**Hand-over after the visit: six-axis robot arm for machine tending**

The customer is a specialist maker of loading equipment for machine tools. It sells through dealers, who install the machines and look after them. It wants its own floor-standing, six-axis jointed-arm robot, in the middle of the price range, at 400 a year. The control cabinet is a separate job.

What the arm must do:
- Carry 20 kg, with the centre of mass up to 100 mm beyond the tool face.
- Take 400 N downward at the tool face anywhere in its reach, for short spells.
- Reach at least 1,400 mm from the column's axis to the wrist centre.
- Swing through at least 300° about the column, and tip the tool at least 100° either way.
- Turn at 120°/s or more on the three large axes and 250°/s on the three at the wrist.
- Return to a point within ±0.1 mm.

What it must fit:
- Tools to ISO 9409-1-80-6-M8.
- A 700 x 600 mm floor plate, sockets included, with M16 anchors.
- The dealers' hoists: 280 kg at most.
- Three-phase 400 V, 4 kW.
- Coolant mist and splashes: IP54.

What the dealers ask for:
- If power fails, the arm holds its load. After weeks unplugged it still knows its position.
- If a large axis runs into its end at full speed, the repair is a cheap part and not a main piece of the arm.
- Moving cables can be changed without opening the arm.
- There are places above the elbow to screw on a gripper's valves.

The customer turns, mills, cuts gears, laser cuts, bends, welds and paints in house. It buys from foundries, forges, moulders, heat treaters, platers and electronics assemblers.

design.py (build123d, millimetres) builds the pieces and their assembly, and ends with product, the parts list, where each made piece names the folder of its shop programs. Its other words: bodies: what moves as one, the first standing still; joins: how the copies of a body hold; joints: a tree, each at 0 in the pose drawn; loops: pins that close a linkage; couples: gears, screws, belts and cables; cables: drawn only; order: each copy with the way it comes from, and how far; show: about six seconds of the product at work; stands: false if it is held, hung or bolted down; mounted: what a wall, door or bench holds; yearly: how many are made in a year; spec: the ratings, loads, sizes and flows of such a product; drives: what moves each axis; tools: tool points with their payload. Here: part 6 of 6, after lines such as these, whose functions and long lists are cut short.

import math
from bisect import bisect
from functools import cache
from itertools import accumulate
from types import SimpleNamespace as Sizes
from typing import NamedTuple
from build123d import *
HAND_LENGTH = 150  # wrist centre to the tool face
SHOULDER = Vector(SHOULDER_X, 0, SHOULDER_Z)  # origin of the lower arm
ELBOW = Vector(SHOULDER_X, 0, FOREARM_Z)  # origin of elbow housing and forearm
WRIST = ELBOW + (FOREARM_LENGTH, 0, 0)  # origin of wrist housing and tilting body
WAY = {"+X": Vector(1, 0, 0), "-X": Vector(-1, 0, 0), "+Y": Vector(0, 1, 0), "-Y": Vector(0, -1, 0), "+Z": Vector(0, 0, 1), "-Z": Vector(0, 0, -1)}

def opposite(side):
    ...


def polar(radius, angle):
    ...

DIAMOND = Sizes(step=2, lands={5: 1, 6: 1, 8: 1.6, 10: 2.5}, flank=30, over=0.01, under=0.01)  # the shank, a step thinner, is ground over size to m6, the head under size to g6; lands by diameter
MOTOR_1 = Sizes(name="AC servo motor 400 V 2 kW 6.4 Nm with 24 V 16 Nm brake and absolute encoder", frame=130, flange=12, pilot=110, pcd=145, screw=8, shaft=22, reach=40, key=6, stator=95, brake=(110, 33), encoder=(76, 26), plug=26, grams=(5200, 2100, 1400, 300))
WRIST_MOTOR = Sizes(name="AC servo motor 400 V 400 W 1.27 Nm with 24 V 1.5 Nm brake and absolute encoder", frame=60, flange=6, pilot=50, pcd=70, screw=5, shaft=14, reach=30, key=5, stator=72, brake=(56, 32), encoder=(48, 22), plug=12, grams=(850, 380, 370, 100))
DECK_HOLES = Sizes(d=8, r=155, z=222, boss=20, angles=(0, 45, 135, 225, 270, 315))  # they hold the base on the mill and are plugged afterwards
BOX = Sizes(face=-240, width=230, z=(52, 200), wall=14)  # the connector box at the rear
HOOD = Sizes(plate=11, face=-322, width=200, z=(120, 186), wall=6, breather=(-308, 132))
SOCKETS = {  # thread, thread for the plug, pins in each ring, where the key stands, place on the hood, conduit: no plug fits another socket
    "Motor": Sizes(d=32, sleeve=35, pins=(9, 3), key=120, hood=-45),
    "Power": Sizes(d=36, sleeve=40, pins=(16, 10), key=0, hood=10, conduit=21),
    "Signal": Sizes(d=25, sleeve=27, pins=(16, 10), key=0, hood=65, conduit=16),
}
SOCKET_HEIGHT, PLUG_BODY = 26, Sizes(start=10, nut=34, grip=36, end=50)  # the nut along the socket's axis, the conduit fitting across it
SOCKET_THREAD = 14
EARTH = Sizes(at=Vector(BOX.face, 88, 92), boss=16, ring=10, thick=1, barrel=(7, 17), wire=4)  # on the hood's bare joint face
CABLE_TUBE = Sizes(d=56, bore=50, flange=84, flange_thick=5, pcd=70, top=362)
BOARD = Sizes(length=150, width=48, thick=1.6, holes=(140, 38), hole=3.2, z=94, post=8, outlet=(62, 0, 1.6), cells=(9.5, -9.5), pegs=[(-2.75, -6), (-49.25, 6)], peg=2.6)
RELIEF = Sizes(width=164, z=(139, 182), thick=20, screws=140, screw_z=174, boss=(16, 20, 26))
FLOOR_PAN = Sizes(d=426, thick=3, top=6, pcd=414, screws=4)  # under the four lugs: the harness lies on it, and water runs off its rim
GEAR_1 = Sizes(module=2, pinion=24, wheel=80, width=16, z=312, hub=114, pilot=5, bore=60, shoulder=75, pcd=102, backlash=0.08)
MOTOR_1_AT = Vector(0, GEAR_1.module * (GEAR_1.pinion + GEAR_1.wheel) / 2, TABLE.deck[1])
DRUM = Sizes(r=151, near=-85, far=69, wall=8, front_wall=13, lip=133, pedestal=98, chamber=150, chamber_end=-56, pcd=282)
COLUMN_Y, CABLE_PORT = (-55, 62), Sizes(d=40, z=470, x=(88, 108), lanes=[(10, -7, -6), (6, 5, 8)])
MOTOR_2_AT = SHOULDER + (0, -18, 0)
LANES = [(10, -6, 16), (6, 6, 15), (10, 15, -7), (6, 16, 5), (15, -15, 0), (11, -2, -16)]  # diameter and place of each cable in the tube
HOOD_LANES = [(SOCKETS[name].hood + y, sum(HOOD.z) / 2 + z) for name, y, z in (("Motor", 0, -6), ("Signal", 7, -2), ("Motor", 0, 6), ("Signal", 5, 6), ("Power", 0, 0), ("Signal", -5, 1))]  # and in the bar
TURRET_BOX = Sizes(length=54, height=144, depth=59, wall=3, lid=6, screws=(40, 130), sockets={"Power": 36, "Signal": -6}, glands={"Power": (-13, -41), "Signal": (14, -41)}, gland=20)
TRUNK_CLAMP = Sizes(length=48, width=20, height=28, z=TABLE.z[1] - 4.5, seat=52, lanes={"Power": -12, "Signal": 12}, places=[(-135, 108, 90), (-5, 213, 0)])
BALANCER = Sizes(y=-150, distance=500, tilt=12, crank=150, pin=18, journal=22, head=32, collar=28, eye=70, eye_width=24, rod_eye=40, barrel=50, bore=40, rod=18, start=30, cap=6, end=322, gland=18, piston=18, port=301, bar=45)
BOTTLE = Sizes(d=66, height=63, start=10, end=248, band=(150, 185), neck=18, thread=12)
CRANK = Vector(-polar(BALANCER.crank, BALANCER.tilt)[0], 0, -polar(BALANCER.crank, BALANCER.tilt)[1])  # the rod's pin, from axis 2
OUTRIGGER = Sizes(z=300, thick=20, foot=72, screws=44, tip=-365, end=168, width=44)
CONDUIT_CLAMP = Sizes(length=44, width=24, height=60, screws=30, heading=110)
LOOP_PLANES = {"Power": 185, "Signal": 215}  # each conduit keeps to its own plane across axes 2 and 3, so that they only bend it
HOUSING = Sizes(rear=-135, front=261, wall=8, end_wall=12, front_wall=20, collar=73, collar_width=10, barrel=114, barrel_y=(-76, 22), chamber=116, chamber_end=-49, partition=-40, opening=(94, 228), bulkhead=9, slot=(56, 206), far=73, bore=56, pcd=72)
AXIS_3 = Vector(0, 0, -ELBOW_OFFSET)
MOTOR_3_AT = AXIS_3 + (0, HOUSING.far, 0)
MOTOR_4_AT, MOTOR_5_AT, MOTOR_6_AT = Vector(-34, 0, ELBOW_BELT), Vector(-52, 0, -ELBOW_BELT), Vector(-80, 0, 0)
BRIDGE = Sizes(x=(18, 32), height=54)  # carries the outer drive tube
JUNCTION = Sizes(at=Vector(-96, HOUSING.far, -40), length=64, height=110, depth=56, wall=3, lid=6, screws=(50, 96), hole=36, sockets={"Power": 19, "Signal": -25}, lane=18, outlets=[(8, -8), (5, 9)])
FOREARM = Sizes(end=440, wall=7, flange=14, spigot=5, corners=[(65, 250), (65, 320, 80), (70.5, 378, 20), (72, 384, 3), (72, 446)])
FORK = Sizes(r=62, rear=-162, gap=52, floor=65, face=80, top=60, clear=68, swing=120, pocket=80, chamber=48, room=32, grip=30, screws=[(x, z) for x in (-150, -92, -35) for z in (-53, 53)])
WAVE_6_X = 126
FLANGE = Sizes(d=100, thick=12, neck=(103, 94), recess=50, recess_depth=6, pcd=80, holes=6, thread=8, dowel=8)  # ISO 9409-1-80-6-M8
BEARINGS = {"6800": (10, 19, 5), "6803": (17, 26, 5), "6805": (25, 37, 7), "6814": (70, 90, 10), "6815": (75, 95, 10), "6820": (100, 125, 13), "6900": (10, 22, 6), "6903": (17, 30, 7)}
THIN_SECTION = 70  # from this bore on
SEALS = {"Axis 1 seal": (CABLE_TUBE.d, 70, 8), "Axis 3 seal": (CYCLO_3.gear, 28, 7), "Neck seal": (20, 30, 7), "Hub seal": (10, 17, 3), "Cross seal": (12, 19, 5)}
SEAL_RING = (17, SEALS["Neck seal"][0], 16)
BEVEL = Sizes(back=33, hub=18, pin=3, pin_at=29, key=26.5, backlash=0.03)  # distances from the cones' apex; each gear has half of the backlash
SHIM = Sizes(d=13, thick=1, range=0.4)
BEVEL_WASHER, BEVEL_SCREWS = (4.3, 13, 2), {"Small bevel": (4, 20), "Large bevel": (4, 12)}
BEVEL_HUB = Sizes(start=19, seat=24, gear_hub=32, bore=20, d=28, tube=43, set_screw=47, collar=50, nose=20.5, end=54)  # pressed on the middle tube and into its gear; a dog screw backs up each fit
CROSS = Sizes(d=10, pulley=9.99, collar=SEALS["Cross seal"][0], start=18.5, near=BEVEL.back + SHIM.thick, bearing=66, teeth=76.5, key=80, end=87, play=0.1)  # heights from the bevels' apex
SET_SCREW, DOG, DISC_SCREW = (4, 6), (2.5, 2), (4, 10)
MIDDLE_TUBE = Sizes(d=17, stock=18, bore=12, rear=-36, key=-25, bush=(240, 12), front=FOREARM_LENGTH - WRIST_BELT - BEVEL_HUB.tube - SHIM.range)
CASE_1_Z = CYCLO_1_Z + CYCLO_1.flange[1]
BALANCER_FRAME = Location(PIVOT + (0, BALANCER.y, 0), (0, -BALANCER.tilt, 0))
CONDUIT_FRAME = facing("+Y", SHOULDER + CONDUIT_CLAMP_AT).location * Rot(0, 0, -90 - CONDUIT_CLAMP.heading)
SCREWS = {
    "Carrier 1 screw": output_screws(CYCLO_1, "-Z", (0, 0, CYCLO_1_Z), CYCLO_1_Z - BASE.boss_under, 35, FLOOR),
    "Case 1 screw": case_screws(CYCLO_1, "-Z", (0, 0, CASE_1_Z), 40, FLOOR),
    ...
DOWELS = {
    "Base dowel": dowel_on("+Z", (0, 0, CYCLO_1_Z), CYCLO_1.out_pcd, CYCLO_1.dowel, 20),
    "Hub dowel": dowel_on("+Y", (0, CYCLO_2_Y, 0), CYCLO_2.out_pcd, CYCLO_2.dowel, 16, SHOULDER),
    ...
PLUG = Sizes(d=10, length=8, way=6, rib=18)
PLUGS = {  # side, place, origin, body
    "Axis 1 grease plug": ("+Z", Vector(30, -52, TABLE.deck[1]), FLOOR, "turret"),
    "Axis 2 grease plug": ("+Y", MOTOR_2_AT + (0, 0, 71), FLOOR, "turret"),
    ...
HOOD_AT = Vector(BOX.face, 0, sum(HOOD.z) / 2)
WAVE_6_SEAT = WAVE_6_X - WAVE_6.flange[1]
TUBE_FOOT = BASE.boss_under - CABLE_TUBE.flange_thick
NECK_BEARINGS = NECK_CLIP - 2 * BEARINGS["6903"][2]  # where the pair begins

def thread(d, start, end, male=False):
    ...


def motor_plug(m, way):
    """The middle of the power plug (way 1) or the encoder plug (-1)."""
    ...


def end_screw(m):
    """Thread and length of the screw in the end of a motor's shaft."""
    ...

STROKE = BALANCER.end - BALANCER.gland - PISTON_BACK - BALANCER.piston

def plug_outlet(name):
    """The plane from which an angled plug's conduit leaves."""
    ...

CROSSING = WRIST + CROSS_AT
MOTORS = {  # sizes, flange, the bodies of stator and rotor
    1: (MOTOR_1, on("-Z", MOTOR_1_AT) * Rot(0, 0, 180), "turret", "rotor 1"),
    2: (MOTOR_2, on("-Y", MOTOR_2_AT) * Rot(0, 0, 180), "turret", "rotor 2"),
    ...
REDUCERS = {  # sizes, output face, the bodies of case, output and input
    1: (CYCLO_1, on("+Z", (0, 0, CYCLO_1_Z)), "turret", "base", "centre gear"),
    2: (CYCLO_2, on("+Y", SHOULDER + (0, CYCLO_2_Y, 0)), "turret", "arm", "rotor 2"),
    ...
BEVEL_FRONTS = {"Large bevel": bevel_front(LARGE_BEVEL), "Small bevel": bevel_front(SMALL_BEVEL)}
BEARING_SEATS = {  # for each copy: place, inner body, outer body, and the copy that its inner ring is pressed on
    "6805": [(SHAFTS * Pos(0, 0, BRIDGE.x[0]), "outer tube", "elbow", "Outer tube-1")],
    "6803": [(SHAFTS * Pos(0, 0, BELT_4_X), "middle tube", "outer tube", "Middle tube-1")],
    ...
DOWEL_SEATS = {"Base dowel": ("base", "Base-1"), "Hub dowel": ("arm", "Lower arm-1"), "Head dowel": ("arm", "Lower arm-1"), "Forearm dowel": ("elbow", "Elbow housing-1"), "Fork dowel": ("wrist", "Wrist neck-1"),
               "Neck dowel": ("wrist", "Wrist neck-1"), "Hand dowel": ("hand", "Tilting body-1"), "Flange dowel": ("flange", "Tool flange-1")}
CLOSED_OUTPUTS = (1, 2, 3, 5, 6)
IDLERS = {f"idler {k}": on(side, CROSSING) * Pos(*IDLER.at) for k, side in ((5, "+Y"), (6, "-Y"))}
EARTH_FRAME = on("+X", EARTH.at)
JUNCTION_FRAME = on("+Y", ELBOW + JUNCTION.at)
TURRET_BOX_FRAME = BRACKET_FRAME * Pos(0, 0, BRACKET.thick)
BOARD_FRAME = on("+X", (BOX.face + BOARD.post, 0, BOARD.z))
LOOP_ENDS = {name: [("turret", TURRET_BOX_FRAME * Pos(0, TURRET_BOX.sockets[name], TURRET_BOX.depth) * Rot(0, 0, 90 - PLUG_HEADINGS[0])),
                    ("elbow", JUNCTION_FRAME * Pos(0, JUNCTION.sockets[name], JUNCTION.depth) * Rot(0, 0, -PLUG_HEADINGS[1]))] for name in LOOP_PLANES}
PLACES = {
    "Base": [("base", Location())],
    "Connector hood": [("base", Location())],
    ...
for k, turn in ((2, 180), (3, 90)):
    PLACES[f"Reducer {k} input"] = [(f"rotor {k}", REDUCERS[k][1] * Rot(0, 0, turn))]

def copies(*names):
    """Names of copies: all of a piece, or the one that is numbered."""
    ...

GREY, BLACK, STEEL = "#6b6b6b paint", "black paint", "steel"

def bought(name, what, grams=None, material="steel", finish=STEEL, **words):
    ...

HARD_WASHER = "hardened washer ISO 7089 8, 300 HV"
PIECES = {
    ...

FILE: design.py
    **bought("Bevel shim", f"shim ring {CROSS.d} x {SHIM.d} x {SHIM.thick}"), **bought("Hub shim", f"shim ring {MIDDLE_TUBE.d} x {BEVEL_HUB.nose} x {SHIM.thick}"),
    **bought("Bevel washer", "shaft end washer {} x {} x {}".format(*BEVEL_WASHER)), **{f"{name} screw": {"bought": f"ISO7380 M{d}x{length}"} for name, (d, length) in BEVEL_SCREWS.items()},
    **bought("Seal ring", "hardened inner ring IR {} x {} x {}, ground without lead".format(*SEAL_RING)), **bought("Forearm washer", HARD_WASHER), **bought("Fork washer", HARD_WASHER),
    **bought("Elbow belt", "timing belt HTD 270-5M-9", material="rubber CR", finish="black rubber"), **bought("Wrist belt", "timing belt HTD 350-5M-9", material="rubber CR", finish="black rubber"),
    **bought("Tube bevel", "hardened mitre gear module 1.5, 28 teeth, bore 24 H7, hub tapped M4", threads=[thread(SET_SCREW[0], *[(d / 2, 0, BEVEL.pin_at) for d in (BEVEL_HUB.gear_hub, BEVEL_HUB.seat)])]),
    **bought("Large bevel", "hardened mitre gear module 1.5, 28 teeth, bore 10 with keyway"), **bought("Small bevel", "hardened mitre gear module 1.25, 20 teeth, bore 10 with keyway"),
    **bought("Shaft bevel", "hardened mitre gear module 1.25, 20 teeth, bore 10 with pin hole"),
    **bought("Coupling", "rigid keyed steel shaft coupling 14 / 10", finish="blackened steel"),
    **bought("Steady bush", "PTFE lined plain bush 10 x 12 x 12", material="bronze", finish="bronze"), **bought("Bevel pin", f"coiled spring pin ISO 8750 {BEVEL.pin} x {BEVEL.hub}", material="spring steel"),
    **bought("Key", "parallel key DIN 6885 A 3 x 3 x 10"), **bought("Pinion washer", "shaft end washer 8.4 x 30 x 3"), **bought("Pivot washer", "shaft end washer 8.4 x 30 x 3"), **bought("Pulley washer", "shaft end washer 5.3 x 22 x 2"),
    **{key: value for name, what in (("Outer", "471 25"), ("Tube", "471 17"), ("Neck", "472 30")) for key, value in bought(f"{name} circlip", f"circlip DIN {what}", material="spring steel", finish="blackened steel", flexible=True).items()},
    **{f"Bearing {name} {ring}": {"bought": f"BEARING {name}"} if sizes[0] < THIN_SECTION else {"bought": "thin section ball bearing {}, {} x {} x {}".format(name + "-2RS" * (name != "6814"), *sizes), "material": "steel", "finish": STEEL}
       for name, sizes in BEARINGS.items() for ring in ("inner", "outer")},
    **{name: {"bought": f"{s.standard} M{s.d}x{s.length}", "finish": GREY if "cover" in name.lower() or name == "Lever screw" else "blackened steel"} for name, s in SCREWS.items()},
    **{key: value for name, p in DOWELS.items() for key, value in bought(name, f"hardened diamond locating pin, head {p.d} g6, shank {p.d - DIAMOND.step} m6, {p.length} long").items()},
    **{name: {"bought": f"ISO4026 M{PLUG.d}x{PLUG.length}"} for name in PLUGS}, "Deck plug": {"bought": f"ISO4026 M{DECK_HOLES.d}x{PLUG.length}"},
    "Pinion screw": {"bought": "ISO4762 M{}x{}".format(*end_screw(MOTOR_1))}, "Pulley screw": {"bought": "ISO4762 M{}x{}".format(*end_screw(WRIST_MOTOR))},
}
BODIES = {"base": []}
for name, places in PLACES.items():
    for copy, (body, _) in zip(copies(name), places):
        BODIES.setdefault(body, []).append(copy)

# Dowels, keys and inner rings have only the light grip of their standard fits (m6, P9, k5; h6 on the ground inner shaft),
# with retaining compound; shoulders, circlips and end screws carry their loads
# No hub of the wrist's drives is loose: each is pressed, pinned or clamped, and the keyed ones on 10 mm shafts are of steel.
PRESSED = [
    *[(f"{name}-1", seat) for name, (_, seat) in DOWEL_SEATS.items()],
    *[(f"Bearing {name} inner-{k}", seat[3]) for name, seats in BEARING_SEATS.items() for k, seat in enumerate(seats, 1)],
    *zip(copies("Key"), ("Outer tube-1", "Middle tube-1", "Inner shaft-1", *copies("Cross shaft"), "Reducer 5 input-1", *copies("Cross shaft"), "Reducer 6 input-1")),
    ("Bevel pin-1", "Inner shaft-1"), ("Bearing 6803 outer-1", "Outer pulley-1"), ("Seal ring-1", "Middle tube-1"),
    *zip(copies("Stop sleeve", "Crash sleeve", "Elbow sleeve", "Grommet"), copies("Stop pin", "Crash pin", "Elbow pin", "Turret")),
    *zip(copies(*SEALS), copies("Turret", "Elbow housing", "Wrist neck", "Bevel hub", "Cartridge", "Trunnion")),
    *zip(copies("Outer pulley", "Middle pulley", "Bevel hub", "Tube bevel", "Coupling"), copies("Outer tube", "Middle tube", "Middle tube", "Bevel hub", "Inner shaft")),
]
JOINS = [
    *[[a, b, "press"] for a, b in PRESSED],
    ["Steady bush-1", "Middle tube-1", "glue"], ["Bearing 6800 outer-1", "Bevel hub-1", "glue"], *[[pin, seat, "glue"] for pin, seat in zip(copies("Stop pin", "Elbow pin"), copies("Turret", "Turret", "Elbow housing"))],  # anaerobic retaining compound
    ["Crash pin-1", "Base-1", "rests"],
    ["Gas pipe-1", "Swivel elbow-1", "crimp"], ["Gas pipe-1", "Charging valve-1", "crimp"],  # cutting rings that union nuts drive into the pipe
]


def hinge(moves, parent, at, side, reach=None, name=None):
    return {"name": name or moves, "type": "hinge", "on": parent, "moves": moves, "at": list(at), "axis": list(WAY[side]), **({"range": reach} if reach else {})}


BALANCER_WAY = list(-CRANK.normalized())
# The ranges are the controller's limits. Axes 1 to 3 have stops just beyond them, the hand meets the flanks of the wrist housing, and axes 4 and 6 wind up nothing
JOINTS = [
    hinge("turret", "base", (0, 0, CASE_1_Z), "+Z", [-170, 170], "axis 1"),
    hinge("arm", "turret", SHOULDER + (0, DRUM.near, 0), "+Y", [-50, 110], "axis 2"),
    hinge("elbow", "arm", ELBOW + AXIS_3 + (0, HOUSING.barrel_y[0], 0), "+Y", [-205, 65], "axis 3"),
    hinge("wrist", "elbow", ELBOW + (FOREARM.end, 0, 0), "+X", [-350, 350], "axis 4"),
    hinge("hand", "wrist", WRIST, "+Y", [-FORK.swing, FORK.swing], "axis 5"),
    hinge("flange", "hand", WRIST + (WAVE_6_X, 0, 0), "+X", [-360, 360], "axis 6"),
    hinge("barrel", "turret", BALANCER_FRAME.position, "+Y", name="balancer pivot"),
    {"name": "balancer stroke", "type": "slide", "on": "barrel", "moves": "rod", "at": list(BALANCER_FRAME.position), "axis": BALANCER_WAY, "range": [-1, STROKE]},
    hinge("centre gear", "turret", (0, 0, GEAR_1.z), "+Z"),
    hinge("rotor 1", "turret", MOTOR_1_AT, "+Z"),
    hinge("rotor 2", "turret", MOTOR_2_AT, "+Y"),
    hinge("rotor 3", "elbow", ELBOW + MOTOR_3_AT, "+Y"),
    hinge("outer tube", "elbow", ELBOW + (BRIDGE.x[0], 0, 0), "+X"),
    hinge("rotor 4", "elbow", ELBOW + MOTOR_4_AT, "+X"),
    hinge("input 5", "wrist", WRIST + (0, FORK.floor, 0), "+Y"),
    hinge("cross 5", "wrist", CROSSING + (0, FORK.gap, 0), "+Y"),
    hinge("middle tube", "wrist", WRIST + (NECK_BEARINGS, 0, 0), "+X"),
    hinge("rotor 5", "elbow", ELBOW + MOTOR_5_AT, "+X"),
    hinge("input 6", "hand", WRIST + (WAVE_6_SEAT, 0, 0), "+X"),
    hinge("hand shaft", "hand", WRIST - (0, FORK.gap, 0), "+Y"),
    hinge("cross 6", "wrist", CROSSING - (0, FORK.gap, 0), "+Y"),
    hinge("inner shaft", "wrist", CROSSING - (CROSS.near, 0, 0), "+X"),
    *[hinge(body, "wrist", (at * Pos(0, 0, CROSS.teeth)).position, "+Y") for body, at in IDLERS.items()],
]


def reduction(k, way):
    return {"follows": REDUCERS[k][4], "drive": f"axis {k}", "ratio": way * REDUCERS[k][0].ratio, "between": [f"Reducer {k} input-1", f"Reducer {k} output-1"], "unit": True}


def geared(follows, drive, ratio, *between):
    return {"follows": follows, "drive": drive, "ratio": ratio, "between": between}


def belted(follows, drive, belt, *between):
    return {"follows": follows, "drive": drive, "between": between, "belt": belt}


# Each ratio holds with the other axes at rest: the wrist's shafts also turn with the axes that they pass through, which the controller allows for
COUPLES = [
    reduction(1, -1), geared("rotor 1", "centre gear", -GEAR_1.wheel / GEAR_1.pinion, "Pinion-1", "Centre gear-1"),
    reduction(2, 1),
    reduction(3, -1),
    reduction(4, -1), belted("rotor 4", "outer tube", "Elbow belt-1", "Motor pulley-1", "Outer pulley-1"),
    reduction(5, -1), belted("cross 5", "input 5", "Wrist belt-1", "Wrist pulley-1", "Wrist pulley-4"), geared("middle tube", "cross 5", 1, "Tube bevel-1", "Large bevel-1"),
    belted("rotor 5", "middle tube", "Elbow belt-2", "Motor pulley-2", "Middle pulley-1"),
    reduction(6, -1), geared("hand shaft", "input 6", 1, "Small bevel-2", "Small bevel-3"), belted("cross 6", "hand shaft", "Wrist belt-2", "Wrist pulley-2", "Wrist pulley-3"),
    geared("inner shaft", "cross 6", -1, "Shaft bevel-1", "Small bevel-1"),
    *[belted(f"idler {k + 4}", f"cross {k + 4}", f"Wrist belt-{k}", f"Idler wheel-{k}", f"Wrist pulley-{k}") for k in (1, 2)],
]
# Rated and peak: the motor's torque, and three times it, x ratio x efficiency (0.7 to 0.85), or the reducer's rating where that is less.
# With 20 kg held 100 mm beyond the flange, axes 2, 3 and 5 need 743 (less the counterbalance), 296 and 54 Nm; each brake, with its reducer's friction, holds three times that.
# Motor 6 turns with axis 5 as well as with axis 4
RATINGS = {1: (660, 1950, 160), 2: (1000, 2500, 140), 3: (412, 1029, 160), 4: (74, 178, 330), 5: (70, 178, 330), 6: (33, 73, 500)}
DRIVES = [{"joint": f"axis {k}", "by": [f"Motor {k} stator-1", f"Motor {k} rotor-1"], "rated": rated, "peak": peak, "speed": speed, "brake": True, **({"with": "axis 4"} if k > 4 else {})} for k, (rated, peak, speed) in RATINGS.items()]


def put(way, travel, *names):
    return {"put": copies(*names), "from": list(WAY.get(way, way) if isinstance(way, str) else way), "travel": travel}


def first(*names):
    return {"put": copies(*names)}


def fasten(*names):
    sets = {f"{name} screw": SCREWS[f"{name} screw"] for name in names}
    return [put(Plane(s.origin).z_dir if isinstance(s.origin, Location) else s.side, s.length + 320, name) for name, s in sets.items()]


def group(name, way, travel, *steps):
    """What is built on the bench, and then goes in as one."""
    return [{"group": name, "steps": list(steps)}, put(way, travel, f"@{name}")]


def motor(k):
    return [f"Motor {k} {part}" for part in ("stator", "rotor", "brake", "encoder")]


def reducer(k, *without):
    return [f"Reducer {k} {part}" for part in ("case", "output", "input", "main race") if f"Reducer {k} {part}" in PLACES and part not in without]


def sealed(k, side, *without):
    return [first(*reducer(k, *without)), put(side, 90, f"Reducer {k} O-ring"), *([put(side if k == 5 else opposite(side), 20, f"Carrier {k} O-ring")] if k in CLOSED_OUTPUTS else [])]


def input_gear(k):
    return [put("-Y", 60, f"Reducer {k} input"), put("-Y", 120, f"Input {k} screw")]


def rings(name, k=1):
    return [f"Bearing {name} inner-{k}", f"Bearing {name} outer-{k}"]


def belt(copy):
    """An endless belt is looped over its pulleys while it is slack"""
    return {"put": [copy], "in_place": "wound"}


def bevel(k, side, across):
    """Shim, key, gear, washer and end screw."""
    gear, end = (copies(*[name + part for name in BEVEL_FRONTS])[k - 1] for part in ("", " screw"))
    return [put(side, 40, f"Bevel shim-{k}"), put(across, 70, f"Key-{k + 7}"), put(side, 40, gear), put(side, 30, f"Bevel washer-{k}"), put(side, 40, end)]


def cross_unit(k, side, holder, *more):
    """A cross shaft in its cartridge. Each bearing is pressed on by its inner ring, while its outer ring slides into its seat."""
    return group(f"cross unit {k}", side, 120, first(holder), put(opposite(side), 30, f"Cross seal-{k}"), *more,
                 *group(f"cross spindle {k}", side, 90, first(f"Cross shaft-{k}"), put(side, 40, *rings("6900", 2 * k))),
                 put(opposite(side), 40, *rings("6900", 2 * k - 1)), *bevel(k, opposite(side), "+X"), put("+X", 60, f"Key-{k + 3}"))


def belt_drive(side, k, other):
    each = lambda name: [f"{name}-{k}", f"{name}-{other}"]
    return [put(side, 40, *each("Wrist pulley")), belt(f"Wrist belt-{k}"), put(side, 30, *each("Guide disc")), put(side, 30, *each("Disc screw")), put(side, 40, f"Idler hub-{k}", f"Idler wheel-{k}"), *fasten(f"Idler {k + 4}")]


def wrist_motor(k):
    return [*group(f"motor {k}", "-X", 200, first(*motor(k)), put("+X", 40, f"Motor plate-{k - 3}"), *fasten(f"Motor {k}"),
                   put("+X", 40, f"Motor pulley-{k - 3}"), put("+X", 20, f"Pulley washer-{k - 3}"), put("+X", 30, f"Pulley screw-{k - 3}")), *fasten(f"Plate {k}")]


BALANCER_UP, REARWARD = Vector(BALANCER_WAY).cross(WAY["+Y"]), -Vector(BALANCER_WAY)
ORDER = [
    first("Base"), put("+Z", 100, "Base dowel", "Deck plug"), put("+Y", 30, "Axis 1 drain plug"),
    *group("turret", "+Z", 200, first("Turret"), put("-Z", 100, "Axis 1 seal"), put("-Y", 200, "Stop pin"), put("-Y", 200, "Stop sleeve"), put("-X", 400, "Grommet"),
           *group("reducer 1", "-Z", 120, *sealed(1, "+Z"), *group("centre gear", "+Z", 30, first("Centre gear"), put("+Z", 30, *rings("6814"))), *fasten("Centre gear")), *fasten("Case 1"), put("+Z", 400, "Axis 1 grease plug")),
    *fasten("Carrier 1"), *group("cable tube", "-Z", 400, first("Cable tube"), put("+Z", 160, "Cable tube O-ring")), *fasten("Cable tube"), put("+Z", 350, "Cable clamp"), *fasten("Clamp"),
    *group("crash pin", "+Z", 200, first("Crash pin"), put("+Z", 80, "Crash sleeve")), put("+Z", 200, "Crash hatch"), *fasten("Crash hatch"),
    *group("hood", "-X", 80, first("Connector hood"), put("+X", 30, "Board post"), put("+X", 30, "Battery board"), *fasten("Board"), put("-X", 40, "Motor socket", "Power socket", "Signal socket"), put("+X", 20, "Earth lug"), *fasten("Earth"), put("-Y", 30, "Breather"),
           put("+X", 30, "Strain relief"), *fasten("Strain relief")), *fasten("Hood"), put("-Z", 40, "Floor pan"), *fasten("Floor pan"),
    *group("motor 1", "+Z", 400, first(*motor(1)), put("-Z", 50, "Motor O-ring-1"), put("-Z", 50, "Pinion"), put("-Z", 20, "Pinion washer"), put("-Z", 40, "Pinion screw")), *fasten("Motor 1"),
    *group("reducer 2", "-Y", 250, *sealed(2, "+Y", "input")), *fasten("Case 2"), put("+Y", 250, "Axis 2 grease plug"),
    *group("motor 2", "+Y", 320, first(*motor(2)), put("-Y", 50, "Motor O-ring-2"), *input_gear(2)), *fasten("Motor 2"), put("+Y", 200, "Shoulder cover"), *fasten("Shoulder cover"),
    put("+Y", 200, "Socket bracket"), *fasten("Bracket"), *group("turret box", "+Y", 200, first("Turret box"), put("+Y", 30, "Power outlet", "Signal outlet")), *fasten("Turret box"),
    put("+Z", 60, "Trunk clamp"), *fasten("Trunk clamp"),
    *group("lower arm", "-Y", 200, first("Lower arm"), put("+Y", 80, "Hub dowel", "Head dowel")), put("-Y", 200, "Load ring"), *fasten("Carrier 2"), put("-Y", 200, "Axis 2 drain plug"),
    put("-Y", 200, "Hub cover-1"), *fasten("Hub cover"),
    *group("counterbalance", "-Y", 250, first("Balancer barrel", "Balancer rod"),
           *group("store", BALANCER_UP, 60, first("Manifold"), put(-BALANCER_UP, 10, "Manifold O-ring"), put(REARWARD, 20, "Bottle seal"), put(REARWARD, 20, "Accumulator"), put(BALANCER_WAY, 20, "Port seal-1"), put(BALANCER_WAY, 20, "Oil plug")),
           put(BALANCER_UP, 100, "Manifold screw"), put(REARWARD, 60, "Port seal-2"),
           *group("gas line", BALANCER_UP, 80, first("Swivel elbow"), put(-BALANCER_UP, 30, "Banjo"), put(BALANCER_WAY, 30, "Gas pipe"), put(BALANCER_WAY, 30, "Charging valve")),
           put(REARWARD, 60, "Port seal-3"), put(REARWARD, 70, "Banjo bolt"), put(BALANCER_UP, 60, "Valve screw")),
    put("-Y", 240, "Pivot pin", "Crank pin"), put("+Y", 20, "Pivot washer"), *fasten("Pivot"), put("-Y", 160, "Lever"), *fasten("Lever"),
    *group("elbow", "+Y", 150, first("Elbow housing"), put("-Z", 30, "Axis 3 grease plug"), put("-Y", 80, "Axis 3 seal", "Elbow pin"), put("-Y", 50, "Elbow sleeve"), *group("reducer 3", "-Y", 80, *sealed(3, "+Y", "input")), *fasten("Case 3"),
           put("+X", 30, "Forearm dowel"), put("+X", 40, "Forearm"), put("+X", 200, "Forearm washer"), *fasten("Forearm"),
           *group("outer tube", "-X", 620, first("Outer tube"), put("-X", 60, *rings("6805")), put("-X", 60, "Outer pulley"), put("+Y", 30, "Dog screw-3"), put("+Y", 30, "Key-1")),
           *group("reducer 4", "+X", 160, *sealed(4, "-X")), *fasten("Case 4"), put("+X", 90, "Outer circlip"),
           *group("neck", "+X", 560, first("Wrist neck"), put("-X", 120, "Neck seal"), put("-X", 90, *rings("6820")), put("-X", 30, "Neck dowel"),
                  put("+X", 40, *rings("6903")), put("+X", 40, *rings("6903", 2)), put("+X", 30, "Neck circlip"), put("+X", 30, "Fork dowel"),
                  *group("middle tube", "-X", 160, first("Middle tube"), put("-X", 320, "Steady bush"), put("+X", 60, "Seal ring")), put("+X", 40, "Hub shim"),
                  *group("tube bevel", "+X", 40, first("Bevel hub"), put("+X", 30, "Tube bevel")), put("+Y", 70, "Dog screw-1", "Dog screw-2"), put("+X", 50, "Hub seal"),
                  *group("inner shaft", "+X", 620, first("Inner shaft"), put("+X", 40, *rings("6800")), put("+X", 40, "Bevel shim-5"), put("+X", 40, "Shaft bevel"), put("+Y", 70, "Bevel pin")), put("+Y", 90, "Key-3")),
           *fasten("Neck"), put("-X", 150, *rings("6803")), put("+Y", 90, "Key-2"), belt("Elbow belt-1"), put("-X", 150, "Middle pulley"), put("-X", 150, "Tube circlip"), belt("Elbow belt-2"), put("-X", 150, "Coupling"),
           *wrist_motor(4), *wrist_motor(5), put("-X", 150, *motor(6)), *fasten("Motor 6"),
           put("+Y", 60, "Belt hatch"), *fasten("Belt hatch"), put("+Y", 80, "Junction box"), *fasten("Junction box"), put("+Y", 30, "Power loop socket", "Signal loop socket"),
           *group("motor 3", "+Y", 180, first(*motor(3)), put("-Y", 50, "Motor 3 O-ring"), *input_gear(3)), *fasten("Motor 3"), put("-X", 120, "Rear cover"), *fasten("Rear cover")),
    put("-Y", 200, "Head load ring"), *fasten("Carrier 3"), put("-Y", 200, "Axis 3 drain plug"), put("-Y", 200, "Hub cover-2"), *fasten("Head cover"),
    put("+X", 80, "Wrist housing"), put("+X", 240, "Fork washer"), *fasten("Fork"), put("+Z", 200, "Wrist grease plug"), put("-Z", 60, "Wrist drain plug"),
    *cross_unit(1, "+Y", "Cartridge-1"), *fasten("Cartridge 5"), *cross_unit(2, "-Y", "Cartridge-2"), *fasten("Cartridge 6"),
    *group("tilting body", "+X", 160, first("Tilting body"), put("+Y", 40, "Hand dowel"), put("-X", 30, "Hand drain plug")),
    *group("reducer 5", "+Y", 100, *sealed(5, "-Y"), put("+X", 80, "Key-7")), *fasten("Case 5"), put("-Y", 120, "Hand load ring"), *fasten("Output 5"),
    *cross_unit(3, "-Y", "Trunnion-1", put("+Y", 60, *rings("6815"))), *fasten("Trunnion"),
    *group("reducer 6", "+X", 130, *sealed(6, "-X"), *bevel(4, "-X", "+Y")), *fasten("Case 6"),
    *group("tool flange", "+X", 60, first("Tool flange"), put("-X", 40, "Flange dowel"), put("+X", 30, "Flange plug")), *fasten("Flange"), put("-Z", 60, "Hand grease plug"),
    *belt_drive("+Y", 1, 4), put("+Y", 40, "Side cover-1"), *fasten("Far cover"), *belt_drive("-Y", 2, 3), put("-Y", 40, "Side cover-2"), *fasten("Near cover"),
    *group("outrigger", "+Y", 400, first("Arm hatch"), put("+Y", 30, "Outrigger"), *fasten("Outrigger")), *fasten("Hatch"),
    put("+Y", 100, "Power plug", "Power elbow plug"), put("+Y", 100, "Signal plug", "Signal elbow plug"), put("+Y", 60, "Conduit clamp"), *fasten("Conduit clamp"),
]

# From the strain relief the greased harness falls to the floor pan, lies on it in an open coil and rises through the tube. The metre from clamp to clamp
# shares the turn of axis 1: 180 degrees a metre at most, less what the coil takes by bending
COIL = Sizes(r=72, bend=76, z=FLOOR_PAN.top + 21, way=-45, step=45)
# The loop to the elbow is a spare part with an angled plug at each end. Across axis 2 its conduits have 710 and 730 for a span of 620 at most, across axis 3 they have 880
# for 620; over both ranges the thick one keeps a radius of 88, the thin one of 80. Body, x, z and heading
SHOULDER_LOOP = {"Power": [("turret", 308, 486, 76), ("turret", 280, 620, 129), ("arm", 66, 707, 168)], "Signal": [("turret", 282, 480, 63), ("turret", 288, 622, 117), ("arm", 77, 717, 173)]}
ELBOW_LOOP = {"Power": [("arm", -260, 1097, 108), ("arm", -248, 1238, 58), ("arm", -124, 1306, 0)], "Signal": [("arm", -257, 1098, 108), ("arm", -252, 1242, 63), ("arm", -136, 1324, 8)]}
# The trunks arch out of the cable clamp and fall to the table, beside the crash pin's hatch
TRUNK_ARCHES = {"Power": Vector(-121, 24, 388), "Signal": Vector(-140, 20, 392)}


def cable(d, finish, *points):
    """Points are (body, place, heading); a heading is a side or a vector."""
    return {"d": d, "finish": finish, "through": [[body, list(at), list(WAY[way] if isinstance(way, str) else Vector(way).normalized())] for body, at, way in points]}


def plug_face(k, way, face):
    """A point on a plug of motor k; face is its direction in the motor's own frame."""
    m, at = MOTORS[k][:2]
    return (at * Pos(motor_plug(m, way) + Vector(face[0] * m.plug / 2, face[1] * m.plug / 2, face[2] * 10))).position


def through_base(k):
    """From the back of its socket, through the strain relief, round the coil and up the cable tube. The thin cables cross over the others, and join the coil later."""
    (d, *lane), c = LANES[k], COIL
    outward, sideways = Vector(polar(1, c.way)), Vector(polar(1, c.way - 90))
    above, outside, centre = Vector(lane).dot(outward), Vector(lane).dot(sideways), outward * c.bend - sideways * c.r
    points = [((x, *HOOD_LANES[k]), "+X") for x in (HOOD.face + SOCKET_THREAD, BOX.face + RELIEF.thick + 2)]
    points += [(centre + (*polar(c.r + outside, angle), c.z + above), polar(1, angle - 90)) for angle in range(90, c.way - 91, -c.step)]
    if d < 10:
        points[2:4] = [(points[2][0] + (0, 0, 45), (1, 0, -0.6))]
    knee, up = outward * c.bend + (0, 0, c.z + c.bend), WAY["+Z"]
    points += [(knee + sideways * outside - (outward + up).normalized() * (c.bend - above), up - outward), *[((*lane, z), "+Z") for z in (knee.Z, TUBE_FOOT - 5)]]
    return [*[("base", *point) for point in points], ("turret", (*lane, CABLE_TUBE.top + 20), "+Z")]


def arch(k, end):
    """A half circle from a cable's lane in the tube down to that place."""
    start, up = Vector(*LANES[k][1:], end.Z), WAY["+Z"]
    across, radius = (end - start).normalized(), (end - start).length / 2
    return [("turret", (start + end) / 2 + across * x + up * z, across * z - up * x) for x, z in (polar(radius, angle) for angle in range(180, -1, -45))]


def trunk(name, k):
    """From the base, through its clamps on the table and its gland, into the turret's box, where its cores go to the outlet."""
    c, j = TRUNK_CLAMP, TURRET_BOX
    clamps = [((at * Pos(way * (c.width / 2 + 1), c.lanes[name], c.height / 2)).position, Plane(at).x_dir) for _, at in PLACES["Trunk clamp"] for way in (-1, 1)]
    gland = [(TURRET_BOX_FRAME * Pos(*j.glands[name], j.depth + z)).position for z in (j.gland, -SOCKET_THREAD)]
    bend = clamps[-1][0].Y - gland[0].Y
    inward = (gland[0] + (0, bend, 0) - clamps[-1][0]).normalized()
    turn = [(gland[0] + inward * (x - bend) + (0, y, 0), inward * y - (0, x, 0)) for x, y in (polar(bend, 90), polar(bend, 45))]
    run = [*clamps, *turn, *[(at, "-Y") for at in gland]]
    return cable(LANES[k][0], "black rubber", *through_base(k), *arch(k, TRUNK_ARCHES[name]), *[("turret", *point) for point in run])


def cores(name, d, finish):
    """A trunk's loose cores inside the turret's box, drawn as one"""
    j = TURRET_BOX
    (x, start), end, back = j.glands[name], j.sockets[name], j.depth - SOCKET_THREAD
    points = [((x, start, back), "-Y"), ((x / 2, (start + end) / 2, back - min(end - start, 70) / 2), (end - start, 0, -x)), ((0, end, back), "+Y")]
    return cable(d, finish, *[("turret", (TURRET_BOX_FRAME * Pos(at)).position, way) for at, way in points])


def conduit(name):
    """From the turret's plug through the outrigger's clamp to the elbow's plug."""
    y, clamp = LOOP_PLANES[name], Plane(CONDUIT_FRAME)
    start, end = (Plane(at * plug_outlet(name).location) for _, at in LOOP_ENDS[name])
    shoulder, elbow = ([(body, (x, y, z), WAY["+X"].rotate(Axis.Y, -heading)) for body, x, z, heading in loop[name]] for loop in (SHOULDER_LOOP, ELBOW_LOOP))
    held = [("arm", clamp.from_local_coords((0, way * (CONDUIT_CLAMP.width / 2 + 2), y - OUTRIGGER.end)), clamp.y_dir) for way in (-1, 1)]
    fitting = PLUG_BODY.grip, PLUG_BODY.end + 2
    return cable(SOCKETS[name].conduit, "black plastic", *[("turret", start.offset(z).origin, start.z_dir) for z in fitting], *shoulder, *held, *elbow,
                 *[("elbow", end.offset(z).origin, -end.z_dir) for z in fitting[::-1]])


def in_box(x, y, z):
    return (JUNCTION_FRAME * Pos(x, y, z)).position


def from_socket(way, x, y):
    """A place on the back of the elbow's power socket (way 1) or signal socket (-1)."""
    return "elbow", in_box(x, JUNCTION.sockets["Power" if way > 0 else "Signal"] + y, JUNCTION.depth - SOCKET_THREAD), "-Y"


def wrist_cable(k, way, face, pin, lane, heading, *between):
    """From its socket, through the housing's wall, to a plug of a wrist motor."""
    x, y = lane
    return cable(*((6, POWER) if way > 0 else (4, SIGNAL)), from_socket(way, *pin), ("elbow", in_box(x, y - 6, 0), "-Y"), *[("elbow", ELBOW + at, to) for at, to in between], ("elbow", plug_face(k, way, face), heading))


POWER, SIGNAL = "orange rubber", "green rubber"
CABLES = [
    *[cable(LANES[k][0], "black rubber", *through_base(k), *arch(k, plug_face(1, way, (0, 0, -1)))) for k, way in ((0, -1), (1, 1))],
    *[cable(LANES[k][0], "black rubber", *through_base(k), *[("turret", (x, y, CABLE_PORT.z + rise), "+X") for x in (72, CABLE_PORT.x[1] + 2)], ("turret", plug_face(2, way, (0, 0, 1)), "+Y"))
      for k, (_, y, rise), way in zip((2, 3), CABLE_PORT.lanes, (1, -1))],
    trunk("Power", 4), trunk("Signal", 5), conduit("Power"), conduit("Signal"), cores("Power", 6, POWER), cores("Signal", 4, SIGNAL),
    cable(3, "red plastic", ("base", (BOARD_FRAME * Pos(BOARD.outlet)).position, "+X"), ("base", (BOX.face + 40, SOCKETS["Signal"].hood, BOARD.z + 20), "+Z"), ("base", (BOX.face + RELIEF.thick, SOCKETS["Signal"].hood, RELIEF.z[0] - 5), "-X"),
          ("base", (HOOD.face + SOCKET_THREAD, SOCKETS["Signal"].hood, HOOD_AT.Z - 8), "-X")),
    cable(EARTH.wire, "yellow plastic", ("base", (HOOD.face + SOCKET_THREAD, SOCKETS["Power"].hood, HOOD_AT.Z - 12), "+X"), ("base", (BOX.face - 42, 50, HOOD_AT.Z - 21), (0.2, 1, 0)), ("base", (BOX.face - 13, EARTH.at.Y, HOOD_AT.Z - 10), "+X"),
          ("base", (BOX.face + 3, EARTH.at.Y, HOOD_AT.Z - 26), "-Z"),
          ("base", (EARTH_FRAME * Pos(0, EARTH.barrel[1], 3)).position, "-Z"), ("base", (EARTH_FRAME * Pos(0, EARTH.barrel[0] + 2, 3)).position, "-Z")),
    *[cable(d, finish, from_socket(way, x, 3), *[("elbow", in_box(x, y, JUNCTION.lane), "-Z") for y in (JUNCTION.height / 2 - 9, JUNCTION.height / 2 + 15)], ("elbow", ELBOW + low, (1, 0.5, 0)), ("elbow", plug_face(3, way, (1, 0, 0)), "+Z"))
      for (d, x), finish, way, low in zip(JUNCTION.outlets, (POWER, SIGNAL), (1, -1), ((-46, 124, -165), (-50, 124, -142)))],
    wrist_cable(4, -1, (0, 0, -1), (-1, 5), (-3, -4), "+X", ((-101, 44, -16), (-0.3, -0.3, 1)), ((-121, 36, 44), "+Z")),
    wrist_cable(4, 1, (0, 0, -1), (3, -12), (4, -4), "+X", ((-93, 43, -10), "+Z"), ((-122, 43, 58), "+Z")),
    wrist_cable(5, 1, (0, 1, 0), (-2, -5), (-8, 6), "-Z"),
    wrist_cable(5, -1, (0, 0, 1), (4, 8), (10, 8), "-X", ((-84, 38, -66), "-Z")),
    wrist_cable(6, 1, (0, 0, 1), (-7, -12), (-10, -2), "-X", ((-109, 44, -22), (-0.4, -0.6, 0.7))),
    wrist_cable(6, -1, (0, 0, 1), (-6, 6), (-13, 4), "-X", ((-112, 42, -30), (-0.3, -0.5, 0.8))),
]

product = {
    "name": "Six-axis industrial robot arm, 20 kg",
    "yearly": 400,
    "pieces": PIECES,
    "bodies": BODIES,
    "joins": JOINS,
    "joints": JOINTS,
    "loops": [{"between": ["rod", "arm"], "at": list(SHOULDER + CRANK + (0, BALANCER.y, 0)), "axis": [0, 1, 0]}],
    "couples": COUPLES,
    "drives": DRIVES,
    "tools": [{"on": "Tool flange-1", "at": list(WRIST + (HAND_LENGTH, 0, 0)), "payload_kg": 20}],
    # Supply, all from the cabinet, which also holds the fuses, the amplifiers and the two-channel stop circuit that cuts both drive and brake power:
    #   560 V DC link, six three-phase outputs: the M32 motor socket for motors 1 and 2 (12 pins; 2.5 mm2, 18 and 24 A peak); the M36 power socket, with 21 pins in use, for the power trunk, the turret's outlet,
    #     the loop and the elbow's socket, into which the leads of motor 3 (1.5 mm2, 14 A) and of motors 4 to 6 (0.75 mm2, 4 A) are crimped
    #   24 V 4 A, one output for each brake: two cores of each motor's power cable, beside its earth core
    #   5 V 1 A and a serial line for each encoder and winding thermistor (4 pins each, screened): signal socket, encoder cables 1 and 2, signal trunk, loop, encoder cables 3 to 6
    #   3.6 V 0.3 mA for the encoders' turn counters: lacquered battery board, with a diode and a resistor for each cell, its lead to the signal socket, one pair in each encoder cable
    #   Earth: power socket, earth lug, hood and base; the earth cores bond turret and elbow through their motors, and the turret's box by its terminal; lower arm and wrist hold only sheathed cables or none
    "cables": CABLES,
    "order": ORDER,
    "show": [
        {"move": {"axis 1": -45, "axis 2": 40, "axis 3": 5, "axis 5": 45}, "seconds": 1.3},
        {"move": {"axis 2": 55, "axis 3": 0, "axis 5": 35, "axis 6": 90}, "seconds": 0.6},
        {"move": {"axis 1": 10, "axis 2": -25, "axis 3": 5, "axis 5": 85, "axis 6": 0}, "seconds": 1.2},
        {"move": {"axis 1": 60, "axis 2": 35, "axis 3": -50, "axis 4": 120, "axis 5": -60, "axis 6": -180}, "seconds": 1.5},
        {"move": {f"axis {k}": 0 for k in MOTORS}, "seconds": 1.4},
    ],
    "stands": False,
    "mounted": ["Base-1"],
    # Motors, gear rooms and wrist are sealed to IP65. Base and turret are splash proof: no water from above enters the base, and each hollow drains outward.
    "spec": {"grams": 230000, "volts": 400, "watts": 4000, "ip": 54, "mates": [["Tool flange-1", f"PCD {FLANGE.pcd}"]],
             "loads": [{"on": "Tool flange-1", "newtons": 400, "way": [0, 0, -1], "at": list(WRIST + (HAND_LENGTH, 0, 0))}, {"in": "Manifold-1", "bar": BALANCER.bar}],
             "flows": [{"of": "oil", "bar": BALANCER.bar, "in": list((BALANCER_FRAME * Pos(BOTTLE.end - 30, 0, BOTTLE.height)).position), "out": list((BALANCER_FRAME * Pos(BALANCER.port - 20, 0, 14)).position), "bore": 5}]},
}
